We build inspection aircraft and sell them through dealers to network, bridge and energy operators.
They now ask for a multirotor inspection drone with a stabilised camera unit and a parachute, living in a dock and flown from a control room.

1. Volume: 100 a year.
2. Our shop machines, turns, cuts and bends sheet, prints plastics, lays up small laminates, paints and assembles. Suppliers cast, forge, mould, extrude, stamp, weld, wind, sew and make circuit boards.
3. Link: public 4G/5G. Losing one network must not end the flight.
4. Camera unit: 4K zoom, 640 x 512 thermal image, distance to 2 km. Pan 270 degrees to either side, tilt from straight down to 45 degrees up, horizon held at 35 degrees of lean, 150 degrees/s. It comes off without tools.
5. Flight: 24 minutes at about 1 kW, on a 44.4 V battery.
6. Take-off mass: 12 kg at most.
7. Dock bay: a circle of 1,700 mm with the blades turning, and 750 mm high.
8. One dead motor must still allow a controlled landing. For worse failures the parachute brings 12 kg down at 7 m/s or less, and fires without the main battery.
9. Loads: a level 3 g landing at 12 kg; a vertical 10 g shock on the camera unit.
10. Outdoors in rain, -20 to 45 degrees C.
11. The aircraft lands itself within 50 mm of the dock's mark. Two spring pins, 20 N each, charge it at 50.4 V and 6 A. We will place the pins to suit. Its contacts must be dead in flight.
12. Dealers change the battery with one hand tool and leave the parachute in place. They replace a motor controller without soldering.

## Design

## What the dock and the dead motor ask for

The bay limits the circle over the blades, and the dead motor limits how few rotors there can be. The aircraft may land 50 mm off the mark, so I size each layout to fill 1,600 mm, with 35 mm between blade circles.

| Choice | Option | Result |
|---|---|---|
| Rotors | Four, 640 mm | 1.29 m2 of disc, but one dead motor ends control |
| | Eight, 415 mm | 1.08 m2, two more arms, motors and controllers |
| | **Six, up to 510 mm** | Up to 1.23 m2; four can still carry it down |
| Frame | One 1.52 mm plate | 29 N m from a landing on a 52 mm strip: 1,450 MPa |
| | **Two plates, 42.5 mm apart** | Mostly a couple of 0.67 kN in the plates |
| Parachute | On the lid | Must come off for each battery change |
| | **On a saddle over two arms** | Lids and battery slide out under it |
| Pan leads | Twisted in the shaft | 270 degrees of twist within 24 mm |
| | **Slip ring** | No lead twists |

Six 490 mm propellers stand on a 525 mm radius: 2 x 525 + 490 = 1,540 mm across.

## Lift, and what is left with five motors

The mass budget is 9 kg. I estimate that the pieces and cables come nearer 10.4 kg, still to be weighed. At 10.4 kg each rotor lifts 17 N, and the ideal power is 6 x 17^1.5 / sqrt(2 x 1.225 x 0.189) = 620 W. With all losses I estimate 1.7 kW from the battery, of which about 1.3 kW reaches the shafts.

| State | Torque per rotor |
|---|---|
| Hover, 10.4 kg | 217 W / 387 rad/s (3,700 rpm, estimated) = 0.56 N m |
| Hover, 12 kg | 0.65 N m |
| One motor dead, its opposite idling, 12 kg on four | 0.97 N m |

The motors give 0.7 N m rated and 1.2 N m peak. Four rotors can therefore carry the aircraft down, but not finish the flight. Their turning directions alternate round the frame, so these four cannot steer heading and lean apart: the heading must be given up. Each controller is limited to 20 A, so six draw 120 A behind a 150 A fuse.

## Landing loads into the middle

Four feet share 12 x 9.81 x 3 = 353 N, or 88 N each. The legs splay by 15 degrees, so the feet stand 488 mm from the centre.

- Arm tube, 38 x 1.5 carbon: 88 x 0.33 = 29 N m at the outer clamp, 19 MPa.
- Leg tube, 24 x 1 carbon: 7.1 N m at its socket, 18 MPa.
- Two clamps 50 mm apart hold each arm and see up to 0.7 kN. A cross bolt through the inner one sets the arm's angle and reach.

Six upright webs tie the plates into a box. Such tubes bear several hundred MPa in bending, so they have ample margin; the thin plates around the clamps must be thickened and then load-tested.

## Battery above, electronics below

The 272 x 136 x 31 mm battery lies on the upper plate under two lids. From there it slides out without disturbing the camera unit or the electronics below. The power board lies between the plates. Computer, two modems and two satellite receivers hang on a tray in the belly. A 25 m3/h fan removes some 40 W with about 10 K of rise at half flow.

The satellite antennas stand 410 mm apart, so a 10 mm error between them turns the heading by only 1.4 degrees. A landing camera and a rangefinder look down through the belly.

The charge contacts sit 96 mm apart under the tail, 269 mm above the pad and clear of the camera's sweep. Diodes keep them dead in flight.

## A parachute that does not pull on its own mount

The canopy is 6 m2. With a drag coefficient of 0.8, 12 kg falls at sqrt(2 x 118 / (1.225 x 6 x 0.8)) = 6.3 m/s. Each bridle is hitched round a bare side arm and only tied to the saddle by a 20 N thread, so the opening shock passes the printed saddle by. A termination unit with its own cell cuts the motors, then fires.

## Holding the camera still

Pan, roll and tilt are direct drives in 47 mm barrels: no gear play, and the motors only correct. The head balances on its own wall thicknesses, to about 1 mm by estimate. Torques below are for 150 degrees/s reached in 0.2 s.

| Axis | Needed | Motor, rated / peak |
|---|---|---|
| Pan | about 0.05 N m | 0.1 / 0.2 N m |
| Roll | 0.021 + 0.008 = 0.03 N m | 0.1 / 0.2 N m |
| Tilt | 0.013 + 0.007 = 0.02 N m | 0.1 / 0.2 N m |

At 10 g the 0.86 kg beyond the pan arm acts about 0.1 m from its lower tongue: 8.4 N m. Between and beside the tongue's two screw holes a section of 7.6 x 5 mm is left, so the stress is 266 MPa. That leaves 6061-T6 (276 MPa) no margin, so this arm is 7075-T6, which yields at about 500 MPa.

The same shock puts about 7 N m on the roll joint. Bearings 8 mm apart would see 0.9 kN each, above the static rating of a 6800 bearing, which is 0.84 kN at best. So they stand 16 mm apart, for 7 / 0.016 = 0.44 kN each, or about 0.5 kN at the front one with the direct load. The roll barrel is 8 mm longer for it, toward the head, which still swings past with 2.6 mm to spare; the pan arm stays as short as it was. In the tilt joint 8 mm will do: the head's 0.6 kg at 0.08 m make 4.7 N m, or 0.6 kN each. All these bearings are bought with the rating of 0.84 kN.

Four pairs of silicone bushes carry the unit. A bayonet with a sprung latch releases it by hand.

## Pieces and how they are made

| Pieces | Material | Process | What it asks of the shape |
|---|---|---|---|
| Centre plates, webs | 6061-T6, 1.52 mm | Laser cut | Flat, tabs in slots |
| Root clamps, pods, head | 6061-T6 | Milled | Rounded pocket corners |
| Gimbal barrels, rotors | 6061-T6 | Turned, then milled | Round bodies |
| Shafts | Stainless 303 | Turned | One chucking for all seats |
| Hull, lids, bellies, saddle | PA12 | Powder printed, painted | Split to fit the printer |
| Pod covers, lenses | PC-ABS, PC | Moulded, 600 and 1,200 a year | Draft, even walls |
| Leg sockets | A356 | Investment cast | Slides for seat and bore |
| Parachute tube | Phenolic laminate | Sawn, slotted | Stock diameter |
| Arm and leg tubes | Carbon | Bought, drilled | Plain tubes |

Motors, controllers, propellers, cameras, converters, coupling and slip ring are bought.

## Leads, assembly and service

Power and throttle leads run inside the arms and plug in at the controller; the power leads plug in at the power board too. Each arm is built and tried on the bench, pushed through its O-ring into the hull and clamped. Then come the legs, tray, saddle, bellies, gimbal, battery, lids and, last, propellers.

A controller comes out from below after five cover screws, with all leads unplugged. For the battery, eight lid screws and four strap screws take the same 2 mm key. Replacing a side arm does mean taking the parachute saddle off.

## Check against the brief

| Need | Verdict |
|---|---|
| Two networks | Met, with the two modems on different networks |
| Camera functions | Met: 4K, 640 x 512, 2,400 m |
| Camera travel | Met: pan 320, tilt 128, roll 45 degrees each way. With the nose leaned up by 35 degrees, straight down takes 90 + 35 = 125 degrees of tilt, which a stop at 120 would miss. At full roll the head's rear corner then rises to (75 + 49.5) / sqrt(2) = 88.0 mm above the roll axis, just under the pan motor at 88.7 mm. Looking up 55 degrees or more, the controller narrows the roll near one stop |
| 150 degrees/s | Met on paper: 180 |
| Camera off without tools | Met |
| 24 minutes at 1 kW | **Missed.** At 1.7 kW, 85% of 533 Wh lasts 16 minutes |
| 12 kg | Met by estimate: 10.4 kg |
| Bay | Met: 1,540 mm across, 1,640 mm with the landing error, 667 mm high |
| One dead motor | To be tested: the heading cannot be held, so the flight controller must be set up to land the aircraft while it turns. Does the buyer accept that as controlled? |
| Parachute, 7 m/s | To be tested: 6.3 m/s calculated. The termination unit's own cell must also be shown to fire it when the main battery, and with it the flight controller, is dead |
| 3 g landing | Not shown: the tubes have margin, but if the clamps pass on only their 0.67 kN up and down, each plate takes half of it in a double bend over the 42 mm between them. That is 0.33 x 21 = 7 N m, or 350 MPa in a 52 mm strip, above the 276 MPa at which 6061-T6 yields. The plates must become about 2.3 mm thick, for some 150 MPa, and then be tested |
| 10 g on camera | Not fully shown: the roll and tilt bearings see at most about 0.6 kN, and are rated 0.84 kN, but the tongues' M2.5 screws, the silicone bushes and the bayonet still lack their sums |
| Rain, -20 to 45 degrees C | To be tested. Lithium cells must not be charged below 0 degrees C: I must ask the buyer whether the dock is heated |
| Landing within 50 mm | To be tested |
| Charging, dead contacts | **Missed** for charging: the contacts are 16 mm across, so after a landing 50 mm off the mark the dock must first centre the aircraft, its pins lowered clear of the camera. Can the buyer's dock do that? If not, the contacts must become two separate plates, each over 100 mm across, on either side of the fan under a wider and longer tail, so far out that a pin 50 mm off still misses the camera's sweep. Diodes keep the contacts dead |
| Battery, one tool | Met |
| Controller, no soldering | Met, with a plug on the lamp lead too |

Endurance is the main weakness. Propellers of 510 mm on longer arms would fill the bay, with no clearance left 50 mm off the mark, and save only about 4% of the ideal power, so the 490 mm ones stay: the frame and shells must lose mass. 24 minutes leave 453 Wh / 0.4 h = 1.13 kW, so the aircraft must come down to 10.4 x (1.13 / 1.7)^(2/3) = 7.9 kg; if the pieces cannot give up that much, I must ask the buyer what flight time will do. A battery grown to the 12 kg limit would still give only about 21 minutes.

The model below still lacks the thicker centre plates, the mass savings elsewhere in frame and shells, and the wider contacts, and it cannot be released until flight time and charging are settled and the open sums and tests in the table are passed.

design.py (build123d, millimetres) builds the pieces and their assembly, and ends with product, the parts list, where each made piece names the folder of its shop programs. Its other words: bodies: what moves as one, the first standing still; joins: how the copies of a body hold; joints: a tree, each at 0 in the pose drawn; stops: copies that meet at the end of a range; followers: pushed along until they touch; cables: drawn only; order: each copy with the way it comes from, and how far; show: about six seconds of the product at work; pushed: stays until it is moved on; yearly: how many are made in a year; spec: the ratings, loads, sizes and flows of such a product; drives: what moves each axis; tools: tool points with their payload; balances: it walks, flies, swims or balances; tolerances: datums, sizes and fits that matter, by piece. Part 1 of 5:

FILE: design.py
"""Six-rotor inspection with a parachute and a three-axis camera gimbal. The nose points to -y."""
import functools
import math

from build123d import *


# ---- Layout: heights of airframe pieces count from the plane of the arms
ARM_Z = 346
ARM_COUNT, ARM_STEP = 6, 60
SIDE_ARMS, LEG_ARMS = (0, 3), (1, 2, 4, 5)
MOTOR_R = 525
BLADE_ANGLES = (-40, -14, -34, -14, -3, 5)

HULL_A, HULL_B, HULL_FULL = 128, 205, 3.3  # half width, half length, fullness of the plan
DRAFT = math.tan(math.radians(1))
DOME = (84, 65.5, 2.6)  # reach inward, height and fullness of the upper profile
BOWL = (74, 74.5, 2.5)
BAND_TOP, BAND_BOTTOM = 29.5, -35.5
BAND_WALL, SHELL_WALL = 2, 1.4
SEAM_GAP, GASKET_T, RIM_W, RIM_T, FLANGE_H = 1, 1.5, 5, 1.6, 4
LID_GAP, LID_FOAM, LID_FLANGE = 2, 3, 3.6  # between the two lids
HOOK_T, HOOK_H, HOOK_PLAY, HOOK_FOOT = 1.2, 1.1, 0.15, 34.5  # a channel hooks behind both lids' flanges, and keeps the foam squeezed by 28 %
LID_LIFT = 1.6  # a lid slides in this far over its seat
HULL_JOINT = 82  # the band parts between the arms, lid and belly under the saddle, to fit the printer
CENTRE_SEAM = (0.6, 0.3)  # width and depth of the fine line down the middle of lids and collar
HULL_LAP, LAP_GAP, SPLIT = 6, 0.3, 0.1
BOSS_END = {"side": 137, "leg": 208}
BOSS_D, BOSS_ROOT_D, BOSS_LENGTH = 47, 61, 22
ARM_SEAL_IN, ARM_GROOVE_W, ARM_GROOVE_DEPTH = 3.4, 3.6, 2.4  # for an O-ring 38 x 3
GLAND_D, GLAND_L = 46, 7.6  # the ring that carries this groove
LID_SCREWS = [(-64, -172), (64, -172), (-111, -50), (111, -50)]
FRAME_SCREWS = [(-107, -68), (107, -68), (0, -189)]
BELLY_SCREWS = [*FRAME_SCREWS, (-84, -154), (84, -154)]
LUG_D, RIB_T, INSERT_D, INSERT_L, WELL_D, SEAT_T, COVER_HOLE = 9, 1.2, 4, 4, 6.8, 3, 3.9
CHIN = (81, -183, -100, 3)  # width, from, to and corner radius of the block under the nose
NOSE_SLOT, NOSE_SLOT_Z = (10, 1.6, 0.8), -32.3
BREATHER_AT, BREATHER_Z, BREATHER_HOLE, BREATHER_PAD = (84, -76), -71, 4, (9, 3.5)
TAIL = (150, -176, -90, 26)
LANDING_CAMERA, LANDING_LIDAR, SENSOR_PITCH = (-19, -152), (19, -152), 24
CONTACTS, CONTACT_RING, CONTACT_RIB = [(-48, 150), (48, 150)], 22, (1.6, 9)  # outside the gimbal's sweep, on ribs
SWITCH_X, SWITCH_D, SWITCH_FACE, SWITCH_PANEL, SWITCH_PAD = 32, 12, 205.5, 4, 24  # main switch and parachute key in the tail
FAN, FAN_Y, FAN_PITCH, FAN_BORE, MESH_T = (50, 50, 15), 146, 40, 47, 0.5  # it blows in under the tail
OUTLET, OUTLET_Y, VENT_W, VENT_PITCH = (76, 34), -75, 2.5, 4  # the air leaves behind the chin
PAYLOAD_HOLE, PAYLOAD_HOLE_D, PAYLOAD_LEADS = (0, -13), 14, (-2.5, 2.5)

# ---- Plugs
XT60, XT30, XT_SHELL = (15.5, 8.2, 7.7), (10.2, 5.2, 5.6), 0.9  # width, height and depth of engagement
XT60_PINS, XT60_HOLE, XT60_BACK, XT60_FOOT = (7.2, 7.65), 2.7, 9.5, 0.3  # XT60PW-F: its pins' pitch, and how far they stand behind its shoulder
ARM_PLUG_L, ESC_PLUG_L, CHARGE_PLUG_L = 22, 14, 16
SIGNAL_PLUG, SIGNAL_PLUG_IN = (5, 4.2, 6), 4  # JST GH, three poles
BULLET_D, BULLET_IN, BULLET_BODY = 3.5, 7, (4.6, 6)  # one at a time, they pass the grommet under the motor
AS150_PIN, AS150_SLEEVE = 7, 11

# ---- Arms: carbon tube
ARM_D, ARM_WALL, ARM_END = 38, 1.5, 427
CLAMP_AT = {"side": (56, 106), "leg": (105, 155)}
ARM_START = {kind: at[0] - 6 for kind, at in CLAMP_AT.items()}
CLAMP_W, CLAMP_T, CLAMP_H, CLAMP_SLIT, CLAMP_PITCH = 52, 8, 21.25, 2.381, 45
CLAMP_BORE, CLAMP_LEAD, CROSS_HOLE = ARM_D + 0.1, 0.5, 3.1  # a bolt through the inner clamp clocks the arm and sets its reach
CLAMP_CORE_D, CLAMP_CORES = 5.8, (32.6, 33.4)  # a hole lightens each corner
LINER_D, LINER_BORE, LINER_IN, LINER_COLLAR = ARM_D - 2 * ARM_WALL - 0.2, 28.8, 42, 1
LINER_RECESS, LINER_LAND = 32.4, 4  # its wall is thick only this far to each side of the mount's screws
STUB_D, STUB_BORE, STUB_L = 26, 23.5, 35
MOUNT_R, MOUNT_PITCH, MOUNT_ANGLE, MOUNT_T, MOUNT_L = 404, 26, 55, 2.2, 36
MOUNT_PAD, MOUNT_PAD_D, COAX_HOLE = 3.4, 7.5, 6

# ---- Motor pods
POD_D, POD_TOP_D, POD_TOP, POD_SHOULDER, POD_BOTTOM = 76, 62, 18, 8, -15
NECK_END = ARM_END + LINER_COLLAR - MOTOR_R
NECK_TAPER, NECK_TIP, NECK_TIP_D = -54, -32, 29
POD_STEPS = [(73, 7.5), (67, 12), (62, 15.5)]  # bores and their depths
POD_SCREWS = [(x, y) for x in (-83, -68) for y in (-15.5, 15.5)]
POD_TIP_SCREW, POD_TIP_BOSS = (33.5, 0), 6
POD_DOWEL_X, POD_DOWEL_IN, POD_SLIT, POD_SEAT, POD_THREAD = -75.5, 4, 0.4, -5.5, 6
POD_WALL, POD_FLOOR, POD_WELL = 1.6, -13.4, 5
POD_CORNER, RIB_ROOT, NECK_RIB = 1, 0.5, 1.4  # the cover's radii between walls and at ribs, and the ribs in its neck
NECK_RECESS = ((-56, 10.6), (-36, 6.5), 12.7)  # beyond the liner the neck's bore follows its taper: both centres and the width of the recess
POD_GLUE, POD_DRAINS, DRAIN_D = 0.1, (-60, -24, 12.5), 2.5
MOTOR_PCD, MOTOR_WIRES, MOTOR_WIRE_HOLE, NECK_BLEND = 25, (0, -31), 8, 3.3
LEAD_COVER_W, LEAD_COVER_TOP, LEAD_COVER_R = 15, 24, 35
POD_PANEL, PANEL_ROOT = (38, 0.4), 0.3
LAMP_ANGLE, LENS_W, LENS_IN, LENS_H = 19, 9, 25, 5
LAMP_BOARD, LAMP_X, LAMP_Z, LAMP_PITCH, LAMP_SCREW_X = (15, 30, 1), 22, -8, 22, -4
ESC, ESC_X, ESC_PAD_T, ESC_RIBS = (26, 54, 11), -3, 2, (-14, 14)  # two ribs of the cover press it against the pod's ceiling
ESC_TOP = POD_STEPS[-1][1] - 0.9 * ESC_PAD_T
ESC_Z = ESC_TOP - ESC[2]
ESC_SIDE, ESC_INLET = ESC_X - ESC[0] / 2, (14, 24, 8.6)  # the block of its power and signal sockets, between the ribs
ESC_IN, ARM_LEAD, THROTTLE_LEAD = ESC_Z - ESC_INLET[2] / 2, (-3.5, 5), (8, 2.2)  # the leads' height, and each one's place and diameter
PHASE_SOCKETS = [(x, -19.5) for x in (-5, 0, 5)]
BUNG_D, BUNG_T, BUNG_X, BUNG_SLIT = STUB_BORE + 1, 8, 25, 0.3

# ---- Rotors
MOTOR_D, MOTOR_BASE_H, MOTOR_RING_TOP, MOTOR_H = 62, 8, 22.5, 30.5
PROP_D, PROP_HUB_D, PROP_HUB_H, PROP_PITCH, PROP_WASHER = 490, 26, 5.5, 12, (24, 1.52)
BLADE = [(9, 18, 0, 4.6), (32, 24, 6, 4.2), (60, 39, 18, 4), (90, 46, 16, 3.8), (130, 43, 11.5, 3.2),
         (170, 35, 9, 2.6), (205, 26, 7.5, 2), (230, 17, 6.5, 1.4), (PROP_D / 2, 6, 6, 0.8)]  # radius, chord, angle, thickness
BLADE_RISE = 5

# ---- Legs and antennas
LEG_D, LEG_WALL, LEG_SPLAY, LEG_R, LEG_TOP, LEG_SPIGOT = 24, 1, 15, 399, 34, 30
SOCKET_BORE = 17
RIVET_D, RIVET_HOLE, RIVET_GRIP, RIVETS_AT = 3.2, 3.3, 3.8, (9, 23)  # below the leg's top, on both sides
FOOT_NECK, FOOT_PLUG = 8.5, 12
LEG_L = (ARM_Z - LEG_D / 2) / math.cos(math.radians(LEG_SPLAY)) - FOOT_NECK - LEG_TOP
ANTENNA_SEAT, ANTENNA_KNUCKLE, ANTENNA_LEANS = -41, 9, (2, 8)
JACK_D, JACK_L, SMA_D, SMA_L, SMA_PITCH = 8, 8, 6.35, 6, 0.706  # SMA, 1/4-36 UNS
POST_X, POST_D, POST_SEAT, POST_H = 205, 33, 40, 56
POST_HOLE = 8

# ---- Parachute
COLLAR_TOP, COLLAR_R, SKIRT_R, SKIRT_Z, SADDLE_WALL = 114, 66, 96, 21, 1.6
SADDLE = [(40, 54, 106), (66, 48, 103), (92, 41, 95), (116, 35, 81), (135, 30, 63), (150, 27, 47), (166, 25, 40), (185, 24, 38.5), (POST_X, 24, 38)]  # x, half width, top
SADDLE_JOINT = 161  # its two feet are pieces of their own, to fit the printer
BRIDLE_GAP = 4  # between saddle and foot, where the bridle lies on the bare arm
SADDLE_LAND, SADDLE_STEP_X = (113, 129, 12, 1.2), 184  # from, to, width and height of the land on each leg's ridge; the seam ahead of the post
SADDLE_CLAMP_W, SADDLE_CLAMP_PITCH, SADDLE_EAR, SADDLE_SLIT, SADDLE_RING = 10, 61, 5, 0.4, 2.5
SADDLE_CLAMP_X = SADDLE_JOINT - SADDLE_CLAMP_W / 2 - 0.5
SADDLE_END, SADDLE_GAP = 243, 2  # the lids slide out under it
CUP_FLOOR, TRIGGER_HOLE, TRIGGER_AT, TRIGGER_Z = 2.5, 8, (38, 0), 30
CUP_WELL, CUP_GUTTER = (1.2, 19), (1.5, 1)  # width and height of the room round the tube's foot; width and depth of its gutter in the floor
SPOUTS, SPOUT_D, SPOUT_WALL, SPOUT_FALL = (70, 110), 4, 1.2, 0.14  # toward the tail
CHUTE_D, CHUTE_WALL, CHUTE_FLOOR, CHUTE_L, CHUTE_CAP_D, CHUTE_CAP_T = 107.95, 1, 75, 243, 110, 2.5
EJECTOR_H, EJECTOR_BASE, EJECTOR_SCREWS = 40, 14, [(x, y) for x in (-25, 25) for y in (-25, 25)]
EYE_X, EYE_Z, EYE_RING, EYE_R, EYE_BAR = 85, 100, 8, 4.8, 3.4
TIE_BORE, TIE_CORD = 6, 1
TIE_Z = EYE_Z + EYE_RING + EYE_R + (TIE_BORE - EYE_BAR) / 2
EYE_PAD, EYE_SHANK = (14, 7), 14

# ---- Frame and electronics
PLATE_T = 1.52
WEB_SIDE, WEB_END, WEB_L, WEB_TAB, WEB_TAB_PITCH, WEB_HOLE = (63, 51), 106, 48, 10, 32, 22  # six webs between the inner clamps close the plates into a box
LOWER_FACE, UPPER_FACE = -CLAMP_H - PLATE_T, CLAMP_H + PLATE_T
TRAY_POST, GIMBAL_POST, TRAY_T, TRAY_SIZE = 35, 50, 1.5, (160, 236)
TRAY_Z = LOWER_FACE - TRAY_POST
BELLY_FLOOR = LOWER_FACE - GIMBAL_POST
BELLY_Z = BELLY_FLOOR - SHELL_WALL
TRAY_POSTS = [(-72, -55), (72, -55), (-72, 55), (72, 55), (0, -112), (0, 112)]
GIMBAL_POSTS = [(x, y) for x in (-25, 25) for y in (-25, 25)]
POWER_BOARD, POWER_Z = (84, 130, 1.6), LOWER_FACE + 8
POWER_SCREWS = [(-36, -26), (36, -26), (-36, 26), (36, 26), (0, -58), (0, 30)]
BOARD_TOP = POWER_Z + POWER_BOARD[2]
OUTLET_R, OUTLET_ASIDE, LEAD_SIDES = {"side": 16, "leg": 62}, 6, (1, 1, -1, -1, 1, -1)  # each outlet lies flat and points into its arm, past the cross bolt
OUTLET_Z = BOARD_TOP + XT60_FOOT + XT60[1] / 2
POWER_PLUGS = {"battery": (0, 54), "dock": (-13, 40), "charge": (-13.3, 19), "payload": (24, 19)}
BATTERY_POLES, BATTERY_LEAD_HOLE, BATTERY_PLUG, BATTERY_PLUG_IN, BATTERY_PLUG_Z = (-7, 7), 5, (12, 20), 10, 44  # the holes take 10 mm2, 4.5 across
CHARGE_POLES, CHARGE_LEAD_HOLE, CHARGE_PORT_X = (-2.7, 2.7), 1.75, 21
MODULE, MODULE_HOLE, MODULE_SOCKET = (19, 32, 11), 1, -9  # the three step-down modules on the board; each has its outlet on top
PIN_PITCH, MODULE_ROWS = 2.54, 26  # two inlet pins and three ground pins, so that a module goes in one way only
MODULE_INLET, MODULE_GROUND = ([((k - (count - 1) / 2) * PIN_PITCH, side * MODULE_ROWS / 2) for k in range(count)] for count, side in ((2, 1), (3, -1)))
MODULES = {"5 V a": (-21, -24), "5 V b": (21, -24), "computer": (0, -24)}
CONVERTER, CONVERTER_Y, CONVERTER_PITCH = (37, 58, 13), -76, 50
AUTOPILOT, AUTOPILOT_Y, AUTOPILOT_PITCH, BOBBIN = (44, 52, 20), -150, (32, 40), 8
TERMINATOR, TERMINATOR_Y, TERMINATOR_PITCH = (44, 34, 12), 152, 32
COMPUTER, COMPUTER_Y, COMPUTER_PITCH = (88, 56, 27), 72, (80, 48)
MODEM, MODEM_X, MODEM_PITCH = (34, 56, 10), 56, 46
RECEIVER, RECEIVER_AT, RECEIVER_PITCH = (32, 42, 9), (42, -88), 34
BATTERY, CRADLE_T, CRADLE_WALL, CRADLE_H, PAD_T = (136, 272, 31), 3.2, 1.6, 8, 1
STRAP_PAD, STRAP_PAD_SQUEEZED = (110, 12, 3), 2
STRAP_T, STRAP_W, STRAP_R, STRAP_Y, STRAP_X, STRAP_END = 0.91, 14, 1.5, 55, 79, 85

# ---- Damper: heights from the floor
DRUM_D, DRUM_H, DAMPER_R, BUSH_D, BUSH_SLEEVE, BUSH_HOLE = 98, 15, 60, 18, 20, 9
DAMPER_TOP_T, DAMPER_LOW_T, DAMPER_TIP = 2.28, 1.9, 73
INNER_DAMPER_R, SLEEVE_D = 36, 6  # two more bushes inside the dish
DAMPER_Z = ARM_Z + BELLY_Z - DRUM_H - DAMPER_TOP_T
CARRIER_Z = DAMPER_Z - (BUSH_SLEEVE + DAMPER_LOW_T) / 2
DISH_Z, DISH_H, CARRIER_ARM = 234, 17, 14
COUPLING_D, COUPLING_PCD, COUPLING_SOCKET = 42, 30, 7
BAYONET_R, BAYONET_H, BAYONET_TURN, LATCH_Z = 11, 4, 30, 2
SLEEVE_FLANGE, EARTH_SCREW = (12, 0.8), (-7, -52)

# ---- Gimbal joints: z runs from the seam into the barrel, the arm leaves along x
BARREL_D, BARREL_L, BARREL_WALL, PAN_NECK = 47, 22, 1.3, 14.5
WEB_FROM, WEB_TO, TOWER_D, TOWER_STEP = 10, 13, 22, (24.5, 8)
BEARING_BORE, BEARING_D, BEARING_W, BEARING_STOP, BEARING_SEAT = 10, 19, 5, 17, 19.02  # 6800 with a static rating of 0.84 kN; the outer rings slide in, and are bonded under the spring's load
SPACER_BORE, SPACER_L = BEARING_BORE + 0.1, WEB_TO - 2 * BEARING_W  # the nut's force goes through it, and passes the balls by
WAVE_SPRING, WAVE_COUNT, SPRING_ROOM, SPRING_BITE = (15.7, 18.7, 0.25), 3, 1.6, 0.2  # bore, diameter and strip; it presses the front outer ring with 50 N
JOINT_GAP, ROTOR_WEB, ROTOR_L, SKIRT_D, MAGNET_D, SKIRT_L = 0.4, 3, 12, 43.4, 41, 8.5
ROTOR_BACK, ROTOR_FLOOR = -JOINT_GAP - ROTOR_L, -JOINT_GAP - ROTOR_WEB
SHAFT_SEAT, SHAFT_FLANGE, SHAFT_BORE, SHAFT_END, SHAFT_PITCH, SHAFT_EDGE = 10.5, 18, 7.5, 18.5, 0.75, 0.3
SHAFT_BACK, ROTOR_BOSS, ROTOR_LEAD = ROTOR_FLOOR - 2, 12.6, 0.5  # the nut clamps the rotor's web between the shaft's flange and the inner ring
SLIP_FLANGE, SLIP_STEM, SLIP_STEM_IN, SLIP_TOP = (12, 0.8), 4, 8, 20.6  # the slip ring in the pan shaft
STAY_W, STAY_FOOT, STAY_T, STAY_BOND, COUPLING_ROOM = 6, 3, 1.4, 0.3, (33.2, 28, 4.6)
STAY_SCREWS = [(15.5, -3.5), (15.5, 3.5)]
NUT_FLATS, NUT_D, NUT_NOSE, NUT_H = 12.7, 12, 0.5, SHAFT_END - WEB_TO
SENSOR_RING, SENSOR_R = (20, 3), 12.8  # the ring magnet gives the angle sensor 45 mT at the least
CAP_T, CAP_SCREWS, CAP_BOSS, CAP_THREAD = 1.9, [(0, -18), (0, 18)], 5.4, 6
TONGUE_T, TONGUE_TIP, TONGUE_ROOT, TONGUE_SCREWS = 5, 11, 21, [(16.5, -3.5), (16.5, 3.5)]  # the screws stand as far from the tip as the root's fillet allows
ENCODER_Z, ENCODER_T, ENCODER_R, ENCODER_EDGE, ENCODER_SCREWS = 15, 1, 19.2, -4.5, [(-9, -13), (-9, 13)]
ENCODER_PLUG, PHASE_HOLE, PHASE_HOLE_D = (14.7, 151), (10, -11.8), 5.5  # the plug by radius and angle
LINK_W, LINK_T, LINK_COVER, CHANNEL_W, COVER_THREAD, COVER_END = 14, 9, 0.61, 2.8, 4, 22.8
PAN_CHANNEL, ROLL_CHANNEL = 6.4, 9.5  # deep enough for four and for six leads

# ---- End stops: a lug on each rotor's skirt runs in a groove of the barrel's web. On the pan axis it pushes a slider, which adds its own travel.
PAN_RANGE, ROLL_RANGE, TILT_RANGE = 320, 45, 128
STOP_R, STOP_W, STOP_DEPTH, STOP_PLAY = 20.5, 3.2, 2, 0.3
ARM_GROOVE, PAN_GROOVE, SLIDER_ARC = 136, 168, 9  # half angles
SLIDER_PLAY = 0.08

# ---- Gimbal: from the point where pan and roll cross. The tilt axis lies ahead of it, through the head's centre of mass.
GIMBAL_Z, PAN_SEAM, ROLL_SEAM, TILT_Y = 96, 103, 76, -18
ROLL_SPREAD = 8  # the roll joint's front bearing, motor and rotor stand this much further ahead than in the other joints
PAN_POSE, ROLL_POSE, TILT_POSE = -2, -2, 7.5
HEAD_LEFT, HEAD_W, HEAD_H, HEAD_FRONT, HEAD_BACK = -40, 115, 61, -69.5, 44
HEAD_X, HEAD_RIGHT = HEAD_LEFT + HEAD_W / 2, HEAD_LEFT + HEAD_W
HEAD_CUT = (21, 23)  # the far rear corner is cut back to pass under the pan motor
TILT_SEAM = HEAD_LEFT + ROTOR_BACK
HEAD_WALL, HEAD_FRONT_WALL, HEAD_CORNER, HEAD_LID, LID_FLOOR, LID_EDGE, HEAD_THREAD = 1.4, 4, 5, 3, 1.1, 1, 4.5
FRAME_H = HEAD_H - 2 * HEAD_LID
HEAD_SCREWS = [(x, y) for x, last in ((HEAD_LEFT + 4, HEAD_BACK - 6), (HEAD_RIGHT - 4, HEAD_BACK - HEAD_CUT[1] - 4)) for y in (-61, -31, last)]
FACE_T, BEZEL_T, FACE_SCREWS = 2.5, 1.5, [(HEAD_X + x, z) for x in (-39, 39) for z in (-24.5, 24.5)]
ZOOM_X, RANGER_X, THERMAL_X = -14, 26, 54
ZOOM_WINDOW, RANGER_WINDOW, THERMAL_WINDOW, RANGER_EYES, PANE_T = 32, 13, 20, 19.5, 1
RANGER_SCREWS = [(RANGER_X - 13, 12), (RANGER_X + 12, -13.5)]
FIN_COUNT, FIN_PITCH, FIN_W, FIN_DEPTH, FIN_FRONT, FIN_START, FIN_END = 11, 3.6, 1.587, 0.9, -55.5, -32, 8
ZOOM_SCREWS, ZOOM_BACK, ZOOM_BLOCK = [(ZOOM_X, -40), (ZOOM_X, 24)], 33, (36, 87, 20)  # width, length, and height over the lens's axis
THERMAL_SCREWS, THERMAL_CORE = [(THERMAL_X - 6, -30), (THERMAL_X + 6, -30)], 21
CONTROL_BOARD, CONTROL_AT, CONTROL_PITCH, CONTROL_POST, VIDEO_POST = (54, 54, 1.6), (34, 7), 46, 6, 40
SPREADER, GAP_PAD_T = (34, 34, 6), 2  # the pad leads the video chip's heat into the head's top
HEAD_REAR_WALL, HEAD_RIGHT_WALL = 4.4, 3  # they also balance the cameras about tilt, and the tilt motor about roll
HEAD_BOSS, HEAD_RIB, LEFT_RIBS, RIGHT_RIBS = 6.4, 3, (5,), (-6,)  # how far the screws' bosses reach in; the height and places of the side walls' ribs
CONTROL_PLUGS = {"power": (4, 22.5), "video": (23, 14), "pan motor": (-21.5, -13), "roll motor": (-21.5, 0), "tilt motor": (-21.5, 13),
                 "pan encoder": (23, -13), "roll encoder": (23, -4), "tilt encoder": (23, 5)}
PAN_LINK_Z, PAN_LINK_Y = PAN_SEAM + ROTOR_FLOOR - LINK_T / 2, ROLL_SEAM + WEB_TO + LINK_T / 2
ROLL_LINK_Y, ROLL_LINK_X = ROLL_SEAM - ROLL_SPREAD + ROTOR_FLOOR - LINK_T / 2, TILT_SEAM - WEB_TO - LINK_T / 2
PAN_PATH = [(TONGUE_ROOT, PAN_LINK_Z), (42, PAN_LINK_Z), (PAN_LINK_Y, 46), (PAN_LINK_Y, TONGUE_ROOT)]  # y, z
ROLL_PATH = [(-TONGUE_ROOT, ROLL_LINK_Y), (-48, ROLL_LINK_Y), (ROLL_LINK_X, 24), (ROLL_LINK_X, TILT_Y + TONGUE_ROOT)]  # x, y

# ---- Holes
CLEAR = {2: 2.4, 2.5: 2.9, 3: 3.4, 4: 4.5, 5: 5.5}
PITCH = {2: 0.4, 2.5: 0.45, 3: 0.5, 4: 0.7, 5: 0.8}
SUNK_HEAD = {2: 4.5, 2.5: 5.6}
CLINCH_HOLE, PRESS, BOND = 4.2, 0.03, 0.05  # interference of a press fit, play of a bonded seat
UP = (Align.CENTER, Align.CENTER, Align.MIN)
DOWN = (Align.CENTER, Align.CENTER, Align.MAX)


def aim(at, way=(0, 0, 1)):
    """A place whose z axis points along way."""
    return Plane(at, z_dir=way).location


def polar(r, angle):
    return r * math.cos(math.radians(angle)), r * math.sin(math.radians(angle))


def grid(dx, dy, at=(0, 0)):
    return [(at[0] + i * dx / 2, at[1] + j * dy / 2) for i in (-1, 1) for j in (-1, 1)]


def circle_of(r, count, start=0):
    return [polar(r, start + k * 360 / count) for k in range(count)]


def level(points, z):
    return [(x, y, z) for x, y in points]


def kind_of(arm):
    return "side" if arm in SIDE_ARMS else "leg"


def turned(profile, axis=Axis.Z):
    """A solid of revolution from (radius, place along the axis) points."""
    with BuildPart() as solid:
        with BuildSketch(Plane.XZ):
            Polygon(*(profile if axis == Axis.Z else [(along, r) for r, along in profile]), align=None)
        revolve(axis=axis)
    return solid.part


def peg(d, height, at=(0, 0, 0)):
    """A boss or core pin with draft: d across at its free end, which lies height above or below its foot."""
    return turned([(0, 0), (d / 2 + abs(height) * DRAFT, 0), (d / 2, height), (0, height)]).moved(Pos(*at))


def leaning(at, way):
    """All that lies beyond a plane through at, whose normal is way."""
    return Solid.make_box(900, 900, 450).moved(aim(at, way) * Pos(-450, -450))


def tapped(d, depth):
    """A blind thread down from z = 0, over its deeper core hole."""
    core, bottom = (d - PITCH[d]) / 2, -depth - 2 * PITCH[d]
    return turned([(0, 0), (0, bottom - 0.6 * core), (core, bottom), (core, -depth), (d / 2, -depth), (d / 2, 0)])


def rounded_corners(sketch, radius):
    """The sketch with each convex corner rounded, as a cutter leaves a pocket."""
    face = sketch.face()
    sharp = [v for v in face.vertices() if sum(face.is_inside(Vector(v) + Vector(*polar(0.05, a))) for a in range(5, 360, 15)) < 11]
    return face.fillet_2d(radius, sharp)


def wall_boss(bore, at, d, radius):
    """The outline of a screw boss in a round pocket, blended into the wall."""
    r, reach, gap = math.hypot(*at), bore / 2 - radius, d / 2 + radius
    along = math.sqrt(reach ** 2 - gap ** 2)
    if along < r:
        along = (reach ** 2 - gap ** 2 + r ** 2) / (2 * r)
    blends = [Vector(along, side * math.sqrt(reach ** 2 - along ** 2)) for side in (-1, 1)]
    with BuildSketch() as boss:
        with Locations((r + 5, 0)):
            SlotCenterToCenter(10, d)
        Polygon((max(r, along), 0), blends[0], blends[0] * 1.6, blends[1] * 1.6, blends[1], align=None)
        with Locations(*blends):
            Circle(radius, mode=Mode.SUBTRACT)
    return boss.sketch.rotate(Axis.Z, math.degrees(math.atan2(at[1], at[0])))


CLAMP_BOLTS = [tuple((Rot(0, 0, k * ARM_STEP) * Pos(x, y)).position)[:2] for k in range(ARM_COUNT)
               for x in CLAMP_AT[kind_of(k)] for y in (-CLAMP_PITCH / 2, CLAMP_PITCH / 2)]
CROSS_BOLTS = [polar(CLAMP_AT[kind_of(k)][0], k * ARM_STEP) for k in range(ARM_COUNT)]
WEBS = [*(Pos(*at) * Rot(0, 0, 90) for at in grid(2 * WEB_SIDE[0], 2 * WEB_SIDE[1])), Pos(0, -WEB_END), Pos(0, WEB_END)]
OUTLETS = [Rot(0, 0, k * ARM_STEP) * Pos(OUTLET_R[kind_of(k)], side * OUTLET_ASIDE) for k, side in enumerate(LEAD_SIDES)]
OUTLET_PINS = [(-XT60_PINS[1], side * XT60_PINS[0] / 2) for side in (-1, 1)]
LEG_RIVETS = [aim((at, side * LEG_D / 2, 0), (0, side, 0)) for side in (-1, 1) for at in RIVETS_AT]
FAN_SCREWS = grid(FAN_PITCH, FAN_PITCH, (0, FAN_Y))
MOUNT_HOLES = [Pos(x, 0, 0) * Rot(180 + a, 0, 0) for x in (-MOUNT_PITCH / 2, MOUNT_PITCH / 2) for a in (-MOUNT_ANGLE, MOUNT_ANGLE)]
MOTOR_SCREWS = circle_of(MOTOR_PCD / 2, 4, 45)
PROP_SCREWS = circle_of(PROP_PITCH / 2, 2, 90)
LAMP_SCREWS = [(LAMP_X + LAMP_SCREW_X, y) for y in (-LAMP_PITCH / 2, LAMP_PITCH / 2)]
DAMPERS, COUPLING_SCREWS = circle_of(DAMPER_R, 2) + circle_of(INNER_DAMPER_R, 2, 90), circle_of(COUPLING_PCD / 2, 4, 45)
STRAP_SCREWS = grid(2 * STRAP_X, 2 * STRAP_Y)
AUTOPILOT_SCREWS = grid(*AUTOPILOT_PITCH, (0, AUTOPILOT_Y))
TERMINATOR_SCREWS = [(x, TERMINATOR_Y) for x in (-TERMINATOR_PITCH / 2, TERMINATOR_PITCH / 2)]
MODEMS, RECEIVERS = [(MODEM_X, 0), (-MODEM_X, 0)], [RECEIVER_AT, (-RECEIVER_AT[0], RECEIVER_AT[1])]
UNIT_SCREWS = [*grid(*COMPUTER_PITCH, (0, COMPUTER_Y)), *((x, y + s * MODEM_PITCH / 2) for x, y in MODEMS for s in (-1, 1)),
               *((x, y + s * RECEIVER_PITCH / 2) for x, y in RECEIVERS for s in (-1, 1)), *((0, CONVERTER_Y + s * CONVERTER_PITCH / 2) for s in (-1, 1))]
SENSOR_SCREWS = [(x, y + s * SENSOR_PITCH / 2) for x, y in (LANDING_CAMERA, LANDING_LIDAR) for s in (-1, 1)]
SADDLE_SCREWS = [(SADDLE_CLAMP_X, y) for y in (-SADDLE_CLAMP_PITCH / 2, SADDLE_CLAMP_PITCH / 2)]
CONTROL_SCREWS = grid(CONTROL_PITCH, CONTROL_PITCH, CONTROL_AT)


# ======== Hull ========

def plan(inset, z=0):
    """The hull's outline, drawn in by inset."""
    ways = [polar(1, 90 + 7.5 * k) for k in range(48)]
    rays = [(c, s, (abs(c) ** HULL_FULL + abs(s) ** HULL_FULL) ** (-1 / HULL_FULL)) for c, s in ways]
    points = [Vector((HULL_A - inset) * c * r, (HULL_B - inset) * s * r, z) for c, s, r in rays]
    return Face(Wire([Edge.make_spline(points, periodic=True, parameters=list(range(49)))]))


def inset_at(z, wall=0):
    """How far the skin, or a face that lies wall under it, stands in from the widest line at height z."""
    reach, high, full = DOME if z > 0 else BOWL
    rise = min(abs(z) / (high - wall), 1)
    return reach - (reach - wall) * (1 - rise ** full) ** (1 / full) + DRAFT * abs(z)


@functools.cache
def hull_body(z0, z1, wall=0):
    """The solid hull between two heights, through sections at even steps along its profile."""
    fine = [(inset_at(z, wall), z) for z in (z0 + (z1 - z0) * k / 2000 for k in range(2001))]
    run = [0]
    for a, b in zip(fine, fine[1:]):
        run.append(run[-1] + math.dist(a, b))
    rows = [fine[min(range(2001), key=lambda i: abs(run[i] - run[-1] * k / 8))] for k in range(9)]
    return Solid.make_loft([plan(*row).outer_wire() for row in rows])


def rim(z, inset=None):
    """The flat ring on which two shells meet at height z."""
    inset = inset_at(z) + 0.8 if inset is None else inset
    return plan(inset, z) - plan(inset + RIM_W, z)


def front_half():
    return Solid.make_box(600, 300, 600, Plane((-300, -300, -300)))


def outward(at):
    """A place at a screw, its x axis square to the hull's wall."""
    x, y = at
    return Pos(x, y) * Rot(0, 0, math.degrees(math.atan2(y * abs(y / HULL_B) ** 1.3 / HULL_B ** 2, x * abs(x / HULL_A) ** 1.3 / HULL_A ** 2)))


def lug(at, z0, z1):
    """A screw boss with a web out to the wall."""
    with BuildPart() as boss:
        with BuildSketch(Plane.XY.offset(z0)):
            with Locations(outward(at) * Pos(15, 0)):
                SlotCenterToCenter(30, LUG_D)
        extrude(amount=z1 - z0)
    return boss.part


def rib(length, height, thickness=RIB_T):
    """Along x from the origin, with draft; its free edge lies height above or below z = 0."""
    foot = thickness / 2 + abs(height) * DRAFT * 0.7
    with BuildPart() as web:
        with BuildSketch(Plane.YZ):
            Polygon((-foot, 0), (foot, 0), (thickness / 2, height), (-thickness / 2, height), align=None)
        extrude(amount=length, dir=(1, 0, 0))
    return web.part


def arm_boss(end, inside=False):
    """The flare round an arm, or its hollow, with the groove of the arm's sealing ring."""
    wall, lip, groove = BAND_WALL * inside, ARM_D / 2 + 0.3, ARM_D / 2 + ARM_GROOVE_DEPTH
    root, near, far = BOSS_ROOT_D / 2 - wall, end - ARM_SEAL_IN - ARM_GROOVE_W / 2, end - ARM_SEAL_IN + ARM_GROOVE_W / 2
    mouth = [(near - 1.6, lip), (near - 0.3, lip), (near, groove), (far, groove), (far + 0.3, lip), (end + 60, lip), (end + 60, 0)] if inside else [(end, lip - 2), (end, 0)]
    with BuildPart() as boss:
        with BuildSketch(Plane.XZ):
            with BuildLine():
                flare = SagittaArc((near - 2.2, BOSS_D / 2 - 1.2) if inside else (end - 0.6, BOSS_D / 2), (end - BOSS_LENGTH - wall / 2, root), 0.8 if inside else 1.2)
                Polyline(flare @ 1, (end - 2 * BOSS_LENGTH, root), (end - 2 * BOSS_LENGTH, 0), *reversed(mouth), flare @ 0)
            make_face()
        revolve(axis=Axis.X)
    return boss.part


def insert_hole(at, way):
    """A hole for an insert, up or down from at."""
    r = INSERT_D / 2
    return turned([(0, -0.2), (r, -0.2), (r, INSERT_L + 0.3), (r - 0.3, INSERT_L + 3), (0, INSERT_L + 3)]).moved(aim(at, (0, 0, way)))


def slab(z0, z1):
    return Solid.make_box(600, 600, abs(z1 - z0), Plane((-300, -300, min(z0, z1))))


def band_body(wall):
    return hull_body(BAND_BOTTOM + wall, BAND_TOP - wall, wall)


def band_screws(side):
    """The lid's, the frame's and the belly's screws on the band's side toward x, or on its end toward -y."""
    return [[(x, s * y) for x, y in points if x > 0 and -y < HULL_JOINT for s in (1, -1)] if side else [(x, y) for x, y in points if -y > HULL_JOINT]
            for points in (LID_SCREWS, FRAME_SCREWS, BELLY_SCREWS)]


def hull_band(side):
    """The band, open above and below, with the bosses and screw posts of that side or end."""
    arms, (lid, frame, belly) = (0,) if side else (4, 5), band_screws(side)
    upper_posts, lower_posts = {at: BAND_TOP - 6 for at in lid}, {at: LOWER_FACE if at in frame else BAND_BOTTOM + 6.5 for at in belly}
    places = [(Rot(0, 0, k * ARM_STEP), BOSS_END[kind_of(k)]) for k in arms]
    with BuildPart() as room:
        add(band_body(BAND_WALL))
        with Locations(*[place * aim((end, 0, 0), (1, 0, 0)) for place, end in places]):  # the seal's groove keeps its inner flank where the wall runs past it
            Cylinder(GLAND_D / 2, GLAND_L, align=DOWN, mode=Mode.SUBTRACT)
        add([place * arm_boss(end, True) & slab(BAND_BOTTOM + BAND_WALL + 0.5, BAND_TOP - BAND_WALL - 0.5) for place, end in places])
        for seam, way, posts in ((BAND_TOP, 1, upper_posts), (BAND_BOTTOM, -1, lower_posts)):
            opening = Solid.extrude(plan(inset_at(seam) + RIM_W + 1, seam - way * (BAND_WALL + 1)), (0, 0, way * (BAND_WALL + 2)))
            add(opening.cut(*[lug(at, *sorted((0, 2 * seam))) for at in posts]))
            for at, end in posts.items():
                add([peg(LUG_D - 1.4, end - seam, (*at, seam)), outward(at) * Pos(0, 0, seam) * rib(22, -way * 5.5)], mode=Mode.SUBTRACT)
    with BuildPart() as band:
        add(band_body(0))
        add([place * arm_boss(end) & slab(BAND_BOTTOM + 0.5, BAND_TOP - 0.5) for place, end in places])
        add(room.part, mode=Mode.SUBTRACT)
        add([insert_hole((*at, BAND_TOP), -1) for at in lid] + [insert_hole((*at, BAND_BOTTOM), 1) for at in belly], mode=Mode.SUBTRACT)
        add([insert_hole((*at, LOWER_FACE), -1) for at in frame], mode=Mode.SUBTRACT)
    return band.part


def across_hull(y0, y1):
    return Solid.make_box(600, y1 - y0, 600, Plane((-300, y0, -300)))


def make_side_hull():
    with BuildPart() as hull:
        add(hull_band(True))
        Box(2 * HULL_B, 2 * HULL_JOINT, 200, align=(Align.MIN, Align.CENTER, Align.CENTER), mode=Mode.INTERSECT)
    return hull.part


def end_hull():
    """Its two tongues lap inside the side hulls."""
    end = -HULL_JOINT - 2 * SPLIT
    with BuildPart() as tongue:
        add(band_body(BAND_WALL / 2) & across_hull(end - 3, end - 0.5))
        add(band_body(BAND_WALL + LAP_GAP) & across_hull(end - 1, end + HULL_LAP))
        add(band_body(BAND_WALL + LAP_GAP + SHELL_WALL), mode=Mode.SUBTRACT)
        Box(2 * (HULL_A - inset_at(BAND_BOTTOM) - RIM_W), 2 * HULL_B, 200, mode=Mode.SUBTRACT)
    with BuildPart() as hull:
        add(hull_band(False) & across_hull(-300, end))
        add(tongue.part)
    return hull.part


def make_front_hull():
    width, height, depth = NOSE_SLOT
    with BuildPart() as hull:
        add(end_hull())
        with BuildSketch(Plane.XZ.offset(HULL_B - inset_at(NOSE_SLOT_Z) - depth)):
            with Locations((0, NOSE_SLOT_Z)):
                SlotOverall(width, height)
        extrude(amount=BAND_WALL, mode=Mode.SUBTRACT)
    return hull.part


def make_rear_hull():
    """It has a panel for each of the two switches."""
    with BuildPart() as hull:
        add(end_hull())
        with Locations(*[aim((x, -SWITCH_FACE, 0), (0, 1, 0)) for x in (-SWITCH_X, SWITCH_X)]):
            Cylinder(SWITCH_PAD / 2, SWITCH_PANEL, align=UP)
            Cylinder(SWITCH_D / 2 + 0.1, 3 * SWITCH_PANEL, mode=Mode.SUBTRACT)
    return hull.part


def make_switch(grip):
    """Its collar stands on z = 0. grip: the width of its lever or key."""
    with BuildPart() as switch:
        add(turned([(0, -26), (SWITCH_D / 2 - 0.8, -26), (SWITCH_D / 2 - 0.8, -12), (SWITCH_D / 2, -12), (SWITCH_D / 2, 0), (8.5, 0), (8.5, 1.5), (7.5, 2.5), (0, 2.5)]))
        with BuildSketch(Plane.YZ):
            with Locations((0, 7)):
                RectangleRounded(grip, 12, 2.5)
        extrude(amount=1.2, both=True)
    return switch.part


def hollowed(outside, room):
    with BuildPart() as piece:
        add(outside)
        add(room, mode=Mode.SUBTRACT)
    return piece.part


def gasket_outline(z):
    """Half a ring. Its ends butt against those of the other half, and are glued to them."""
    return (rim(z).moved(Pos(0, 0, -z)) & front_half()).face()


def make_shell_gasket():
    with BuildPart() as gasket:
        extrude(gasket_outline(BAND_TOP + 1), amount=GASKET_T, dir=(0, 0, 1))
    return gasket.part


def seam_arch(seam, crown, outer, inner):
    """A cover's section where its halves meet, between two depths under the skin."""
    way = 1 if crown > seam else -1
    foot = seam + way * SEAM_GAP
    with BuildSketch() as arch:
        with BuildLine():
            ends = []
            for wall in (outer, inner):
                top = crown - way * wall
                heights = [top - (top - foot) * (1 - k / 12) ** 2.2 for k in range(13)]
                curve = Spline([(HULL_A - inset_at(z, wall), z) for z in heights])
                ends.append((curve @ 0, Line(curve @ 1, (0, top)) @ 1))
            for pair_of_ends in zip(*ends):
                Line(*pair_of_ends)
        make_face()
        mirror(about=Plane.YZ)
    return arch.sketch


def shell(seam, crown, screws, extra=(), extra_room=(), ribs=(), gap=SEAM_GAP, flange=FLANGE_H):
    """Half a cover from the seam to its flat crown, with a rim and a flange for the gaskets, and a sunk well for each screw."""
    way = 1 if crown > seam else -1
    edge = seam + way * SEAM_GAP
    with BuildPart() as cover:
        outside = hull_body(edge, crown)
        add([outside, *extra])
        room = hull_body(edge + way * RIM_T, crown - way * SHELL_WALL, SHELL_WALL).fuse(
            Solid.extrude(plan(inset_at(edge) + RIM_W + 2, seam), (0, 0, way * 4)), *extra_room)
        add(room.cut(*[lug(at, *sorted((seam - way, crown))) for at in screws], *ribs), mode=Mode.SUBTRACT)
        with Locations(*[aim((x, y, seam), (0, 0, way)) for x, y in screws]):
            Cylinder(LUG_D / 2 - 0.7, SEAM_GAP + 0.5, align=UP)
            Cylinder(COVER_HOLE / 2, SEAT_T, align=UP, mode=Mode.SUBTRACT)
        with Locations(*[aim((x, y, seam + way * SEAT_T), (0, 0, way)) for x, y in screws]):
            Cylinder(WELL_D / 2, 40, align=UP, mode=Mode.SUBTRACT)
        add(front_half(), mode=Mode.INTERSECT)
        with BuildSketch(Plane.XZ):  # the flange
            add(seam_arch(seam, crown, SHELL_WALL / 2, flange))
        extrude(amount=gap / 2 + RIM_T)
        split(bisect_by=Plane.XZ.offset(gap / 2))
    return cover.part


LID_CROWN = DOME[1] - 0.15


def flange_gasket(seam, crown, flange, thickness):
    """It lies between the flanges of a cover's halves, from rim to rim."""
    with BuildPart() as gasket:
        extrude(seam_arch(seam, crown, 0.2, flange), amount=thickness, dir=(0, 0, 1))
    return gasket.part


def make_seam_gasket():
    return flange_gasket(BAND_TOP, LID_CROWN, LID_FLANGE, LID_FOAM)


def make_belly_gasket():
    return flange_gasket(BAND_BOTTOM, BELLY_Z, FLANGE_H, GASKET_T)


def centre_seam(z, under):
    """What a seam along the middle takes, from height z up, of all that lies outside the solid under."""
    return Solid.make_box(CENTRE_SEAM[0], 600, 200, Plane((-CENTRE_SEAM[0] / 2, -300, z))) - under


def make_lid():
    with BuildPart() as lid:
        add(shell(BAND_TOP, LID_CROWN, LID_SCREWS, gap=LID_GAP, flange=LID_FLANGE))
        add(centre_seam(BAND_TOP + 3, hull_body(BAND_TOP + 2, LID_CROWN - CENTRE_SEAM[1], CENTRE_SEAM[1])), mode=Mode.SUBTRACT)
        for x, y in LID_SCREWS[:2]:  # shallow finger recesses round the two end screws
            with BuildSketch(Plane.XY.offset(BAND_TOP + 8), mode=Mode.PRIVATE) as recess:
                with Locations(Pos(x, y) * Rot(0, 0, math.copysign(22, x))):
                    RectangleRounded(30, 17, 4)
            add(Solid.extrude(recess.sketch.face(), (0, 0, 30)) - hull_body(BAND_TOP + 4, LID_CROWN - 1, 0.4), mode=Mode.SUBTRACT)
    return lid.part


def make_seam_hook():
    """A channel under the lids' seam. One lip is glued behind the rear lid's flange; the front lid's flange drops behind the other."""
    ledge, reach = LID_FLANGE + 0.2, LID_GAP / 2 + RIM_T
    strip = seam_arch(BAND_TOP, LID_CROWN, ledge, ledge + HOOK_T)
    rear, front = Plane.XZ.offset(-reach - HOOK_T), Plane.XZ.offset(reach + HOOK_PLAY)
    with BuildPart() as hook:
        with BuildSketch(rear):
            add(strip)
        extrude(amount=2 * (reach + HOOK_T) + HOOK_PLAY)
        with BuildSketch(rear, front):
            with Locations((0, HOOK_H)):
                add(strip)
        extrude(amount=HOOK_T)
        split(bisect_by=Plane.XY.offset(HOOK_FOOT))
    return hook.part


def belly_half(block, ribs=()):
    """With a pad for the breather."""
    with BuildPart() as belly:
        add(shell(BAND_BOTTOM, BELLY_Z, BELLY_SCREWS, belly_block(*block), belly_block(*block, SHELL_WALL), ribs))
        with Locations((*BREATHER_AT, BREATHER_Z)):
            Cylinder(BREATHER_PAD[0] / 2, BREATHER_PAD[1], align=UP)
            Cylinder(BREATHER_PAD[0] / 2, BREATHER_PAD[1], align=DOWN, mode=Mode.SUBTRACT)
            Cylinder(BREATHER_HOLE / 2, 2 * BREATHER_PAD[1], align=UP, mode=Mode.SUBTRACT)
    return belly.part


def make_breather():
    with BuildPart() as breather:
        Cylinder(3.2, 1.4, align=DOWN)
        fillet(breather.edges().group_by(Axis.Z)[0], 1)
        Cylinder(BREATHER_HOLE / 2 + 0.1, BREATHER_PAD[1], align=UP)
    return breather.part


def belly_block(width, end, start, corner, wall=0):
    with BuildPart() as block:
        with BuildSketch(Plane.XY.offset(BELLY_Z + wall)):
            with Locations((0, (end + start) / 2)):
                RectangleRounded(width - 2 * wall, start - end - 2 * wall, corner - wall)
        extrude(amount=BAND_BOTTOM - BELLY_Z - 4)
    return block.solids()


def make_front_belly():
    with BuildPart() as belly:
        add(belly_half(CHIN))
        with BuildSketch(Plane.XY.offset(BELLY_Z)):
            with Locations(*GIMBAL_POSTS):
                Circle(CLEAR[3] / 2)
            with Locations(PAYLOAD_HOLE):
                Circle(PAYLOAD_HOLE_D / 2)
            with Locations(LANDING_CAMERA, LANDING_LIDAR):
                Circle(7.3)
            with Locations(*SENSOR_SCREWS):
                Circle(CLEAR[2.5] / 2)
            with Locations((0, OUTLET_Y)):
                with GridLocations(VENT_PITCH, 0, OUTLET[0] // VENT_PITCH, 1):
                    SlotOverall(OUTLET[1], VENT_W, rotation=90)
        extrude(amount=3, mode=Mode.SUBTRACT)
    return belly.part


def contact_ribs():
    """A ring round each charge contact, tied to the tail's walls and to a beam across the floor."""
    (thickness, height), beam = CONTACT_RIB, FAN[1] / 2 + 3 - FAN_Y
    with BuildPart() as ribs:
        with BuildSketch(Plane.XY.offset(BELLY_Z)):
            with Locations((0, beam)):
                Rectangle(2 * HULL_A, thickness)
            for x, y in CONTACTS:
                with Locations((x, beam)):
                    Rectangle(thickness, HULL_B / 2, align=(Align.CENTER, Align.MAX))
                with Locations((x, -y)):
                    Rectangle(HULL_A / 2, thickness, align=(Align.MIN if x > 0 else Align.MAX, Align.CENTER))
                    Circle(CONTACT_RING / 2)
                    Circle(CONTACT_RING / 2 - thickness, mode=Mode.SUBTRACT)
        extrude(amount=SHELL_WALL + height)
    return ribs.solids()

def make_rear_belly():
    """Built with its end toward -y, like the front half."""
    with BuildPart() as belly:
        add(belly_half(TAIL, contact_ribs()))
        with BuildSketch(Plane.XY.offset(BELLY_Z)):
            with Locations(*GIMBAL_POSTS, *[(x, -y) for x, y in FAN_SCREWS]):
                Circle(CLEAR[3] / 2)
            with Locations(*[(x, -y) for x, y in CONTACTS]):
                Circle(CLEAR[5] / 2)
            for x in range(-5 * VENT_PITCH, 6 * VENT_PITCH, VENT_PITCH):
                with Locations((x, -FAN_Y)):
                    SlotOverall(2 * math.sqrt((FAN_BORE / 2 - 1) ** 2 - x ** 2), VENT_W, rotation=90)
        extrude(amount=3, mode=Mode.SUBTRACT)
    return belly.part


def make_fan():
    with BuildPart() as fan:
        with BuildSketch():
            RectangleRounded(*FAN[:2], 3)
            Circle(FAN_BORE / 2, mode=Mode.SUBTRACT)
            with GridLocations(FAN_PITCH, FAN_PITCH, 2, 2):
                Circle(CLEAR[3] / 2, mode=Mode.SUBTRACT)
            Circle(11)
        extrude(amount=FAN[2])
        with Locations((0, 0, FAN[2])):
            with PolarLocations(0, 2, angular_range=180):
                Box(FAN[0] - 1, 2, 2, align=DOWN)
        with Locations((0, 0, FAN[2] / 2 - 1)):
            with PolarLocations(16.5, 7):
                Box(12, 0.8, 11, rotation=(40, 0, 0))
    return fan.part


def make_vent_mesh(size, holes=()):
    with BuildPart() as mesh:
        with BuildSketch():
            RectangleRounded(*size, 3)
            for at in holes:
                with Locations(at):
                    Circle(CLEAR[3] / 2, mode=Mode.SUBTRACT)
        extrude(amount=MESH_T)
    return mesh.part


def make_bush(d, height, bores):
    """A cable bush with a bore for each lead. bores: place along x and diameter."""
    with BuildPart() as bush:
        with BuildSketch():
            Circle((d - BOND) / 2)
            for x, bore in bores:
                with Locations((x, 0)):
                    Circle(bore / 2, mode=Mode.SUBTRACT)
        extrude(amount=height)
    return bush.part


CONTACT_D, CONTACT_T, CONTACT_L, CONTACT_RELIEF = 16, 2.5, 9, (3.8, 1.3)
CONTACT = [(1.9, CONTACT_L), (2.5, CONTACT_L - 0.6), (2.5, 0), (CONTACT_D / 2, 0), (CONTACT_D / 2, -CONTACT_T)]


def make_charge_contact():
    with BuildPart() as contact:
        add(turned([(0, CONTACT_L), *CONTACT, (0, -CONTACT_T)]))
        add(ring(CONTACT_RELIEF[0], 6, CONTACT_RELIEF[1]), mode=Mode.SUBTRACT)
    return contact.part


# ======== Parachute ========

def saddle_leg(wall=0):
    sections, ridge = [], Edge.make_spline([Vector(*row) for row in SADDLE])
    for x, half, top in (ridge @ (k / 20) for k in range(21)):
        arch = [polar(1, 15 * k) for k in range(13)]
        rays = [(c, s, (abs(c) ** 3.5 + abs(s) ** 3.5) ** (-1 / 3.5)) for c, s in arch]
        rise = top - wall * (1 + 0.45 * math.exp(-((x - 130) / 35) ** 2))
        points = [Vector(x, (half - wall - 2 * DRAFT * rise * s * r) * c * r, rise * s * r) for c, s, r in rays]
        sections.append(Wire([Edge.make_spline(points, parameters=list(range(13))), Edge.make_line(points[-1], points[0])]))
    return Solid.make_loft(sections) - leaning((POST_X - 1 - wall, 0, 0), (1, 0, 3 * DRAFT))


def collar(wall=0):
    with BuildPart() as cone:
        with BuildSketch(Plane.XZ) as side:
            Polygon((0, SKIRT_Z), (SKIRT_R - wall, SKIRT_Z), (COLLAR_R - 0.7 * wall, COLLAR_TOP - wall), (0, COLLAR_TOP - wall), align=None)
            fillet(side.vertices().group_by(Axis.Y)[-1].sort_by(Axis.X)[-1], 6 - wall)
        revolve(axis=Axis.Z)
    return cone.part.rotate(Axis.Z, 90)


def both_ways(solids):
    return [solid.rotate(Axis.Z, angle) for solid in solids for angle in (0, 180)]


def saddle_ears():
    with BuildSketch() as ears:
        SlotCenterToCenter(SADDLE_CLAMP_PITCH, SADDLE_CLAMP_W, rotation=90)
    return ears.sketch


def make_parachute_saddle():
    """It is clamped on the two side arms. Two spouts drain the cup through the collar, clear of the lids' seam."""
    socket, (start, end, width, height) = CHUTE_D / 2 + 0.2, SADDLE_LAND
    well, gutter = socket + CUP_WELL[0], CHUTE_FLOOR - CUP_GUTTER[1]
    spouts = [aim((*polar(socket, angle), gutter + SPOUT_D / 2), (*polar(1, angle), -SPOUT_FALL)) for angle in SPOUTS]
    land = saddle_leg(-height) & Solid.make_box(end - start, width, COLLAR_TOP, Plane((start, -width / 2, 0)))
    with BuildPart() as room:
        add([collar(SADDLE_WALL), *both_ways([saddle_leg(SADDLE_WALL)])])
        with Locations((0, 0, CHUTE_FLOOR - CUP_FLOOR)):
            Cylinder(socket + SADDLE_WALL, COLLAR_TOP, align=UP, mode=Mode.SUBTRACT)
            Cylinder(well + SADDLE_WALL, CUP_FLOOR + CUP_WELL[1] + SADDLE_WALL, align=UP, mode=Mode.SUBTRACT)
        with Locations(*spouts):
            Cylinder(SPOUT_D / 2 + SPOUT_WALL, SKIRT_R - socket, align=UP, mode=Mode.SUBTRACT)
        with Locations(*[(side * EYE_X, 0, EYE_Z - EYE_PAD[1]) for side in (-1, 1)]):
            Cylinder(EYE_PAD[0] / 2, 2 * EYE_PAD[1], align=UP, mode=Mode.SUBTRACT)
        with Locations(*[(side * SADDLE_CLAMP_X, 0, 0) for side in (-1, 1)]):  # a ring and a wall bear on each arm
            Cylinder(ARM_D / 2 + SADDLE_RING, SADDLE_CLAMP_W, rotation=(0, 90, 0), mode=Mode.SUBTRACT)
            Box(SADDLE_CLAMP_W, SADDLE_CLAMP_PITCH, 2 * (SADDLE_SLIT + SADDLE_EAR), mode=Mode.SUBTRACT)
            Box(SADDLE_WALL, SADDLE_CLAMP_PITCH, COLLAR_TOP, mode=Mode.SUBTRACT)
        with Locations((SADDLE_CLAMP_X, 0, TRIGGER_Z)):
            Cylinder(TRIGGER_HOLE / 2, SADDLE_CLAMP_W, rotation=(0, 90, 0))
    with BuildPart() as saddle:
        add([collar(), *both_ways([saddle_leg(), land, peg(EYE_PAD[0] - 4, EYE_PAD[1] - 1, (EYE_X, 0, EYE_Z - EYE_PAD[1] + 1)),
                                   extrude(saddle_ears().moved(Pos(SADDLE_CLAMP_X, 0)), SADDLE_SLIT + SADDLE_EAR)])])
        add(room.part, mode=Mode.SUBTRACT)
        add(centre_seam(SKIRT_Z + 1, collar(CENTRE_SEAM[1])), mode=Mode.SUBTRACT)
        add(hull_body(0, LID_CROWN + SADDLE_GAP, -SADDLE_GAP), mode=Mode.SUBTRACT)
        Cylinder(ARM_D / 2, 2 * SADDLE_END, rotation=(0, 90, 0), mode=Mode.SUBTRACT)
        with Locations((0, 0, SADDLE_SLIT)):
            Box(2 * SADDLE_JOINT, 2 * HULL_B, 2 * COLLAR_TOP, align=UP, mode=Mode.INTERSECT)
        with Locations((0, 0, CHUTE_FLOOR)):
            Cylinder(socket, COLLAR_TOP, align=UP, mode=Mode.SUBTRACT)
            with Locations(*EJECTOR_SCREWS):
                Cylinder(CLEAR[3] / 2, CUP_FLOOR, align=DOWN, mode=Mode.SUBTRACT)
            with Locations(TRIGGER_AT):
                Cylinder(TRIGGER_HOLE / 2, CUP_FLOOR, align=DOWN, mode=Mode.SUBTRACT)
        with Locations((0, 0, gutter)):
            add(ring(2 * (socket - CUP_GUTTER[0]), 2 * well, CUP_GUTTER[1] + CUP_WELL[1]), mode=Mode.SUBTRACT)
        with Locations(*spouts):
            Cylinder(SPOUT_D / 2, SKIRT_R - socket, align=UP, mode=Mode.SUBTRACT)
        with Locations(*[(side * x, y, 0) for side in (-1, 1) for x, y in SADDLE_SCREWS]):
            Cylinder(CLEAR[3] / 2, 4 * SADDLE_EAR, mode=Mode.SUBTRACT)
        with Locations(*[(side * EYE_X, 0, EYE_Z) for side in (-1, 1)]):
            Cylinder(CLEAR[4] / 2, 3 * EYE_PAD[1], mode=Mode.SUBTRACT)
    return saddle.part


def make_saddle_foot():
    """It carries a satellite antenna and stays on the arm, with its lead, when the saddle comes off."""
    r, start = ARM_D / 2 + MOUNT_T, SADDLE_JOINT + BRIDLE_GAP
    with BuildPart() as foot:
        add([saddle_leg(), peg(POST_D, POST_SEAT - 10, (POST_X, 0, 10)),
             turned([(0, POST_X - 9), (r, POST_X - 9), (r, SADDLE_END - 1), (ARM_D / 2 - 1, SADDLE_END), (0, SADDLE_END)], Axis.X).rotate(Axis.X, 180)])
        add([saddle_leg(SADDLE_WALL) & leaning((start + SADDLE_WALL, 0, 0), (1, 0, 0)), peg(POST_D - 2 * SADDLE_WALL, POST_SEAT - 3, (POST_X, 0, 0))], mode=Mode.SUBTRACT)
        Cylinder(ARM_D / 2 + BOND, 3 * SADDLE_END, rotation=(0, 90, 0), mode=Mode.SUBTRACT)
        with Locations((start, 0, SADDLE_SLIT)):
            Box(SADDLE_END, HULL_B, COLLAR_TOP, align=(Align.MIN, Align.CENTER, Align.MIN), mode=Mode.INTERSECT)
        add(Solid.make_box(CENTRE_SEAM[0], HULL_B, COLLAR_TOP, Plane((SADDLE_STEP_X, -HULL_B / 2, 0))) - saddle_leg(CENTRE_SEAM[1]), mode=Mode.SUBTRACT)
        with Locations((start, 0, TRIGGER_Z)):
            Cylinder(TRIGGER_HOLE / 2, 3 * SADDLE_WALL, rotation=(0, 90, 0), mode=Mode.SUBTRACT)
        with Locations((POST_X, 0, POST_SEAT)):
            Cylinder(JACK_D / 2 + 0.1, 10, mode=Mode.SUBTRACT)
    return foot.part


CAP_EAR = 7.5


def make_saddle_cap():
    with BuildPart() as cap:
        Cylinder(ARM_D / 2 + SADDLE_RING, SADDLE_CLAMP_W, rotation=(0, 90, 0))
        extrude(saddle_ears(), amount=-CAP_EAR)
        Cylinder(ARM_D / 2, 30, rotation=(0, 90, 0), mode=Mode.SUBTRACT)
        split(bisect_by=Plane.XY.offset(-SADDLE_SLIT), keep=Keep.BOTTOM)
        with Locations(*[(0, y) for x, y in SADDLE_SCREWS]):
            Cylinder(INSERT_D / 2, 10, align=DOWN, mode=Mode.SUBTRACT)
    return cap.part


def tube(d, wall, length):
    with BuildPart() as piece:
        with BuildSketch(Plane.YZ):
            Circle(d / 2)
            Circle(d / 2 - wall, mode=Mode.SUBTRACT)
        extrude(amount=length)
    return piece.part


BRIDLE_SLOT, BRIDLE_AT, BRIDLE_D, CANOPY_D = 3.969, CHUTE_L - 11, 2.5, 105
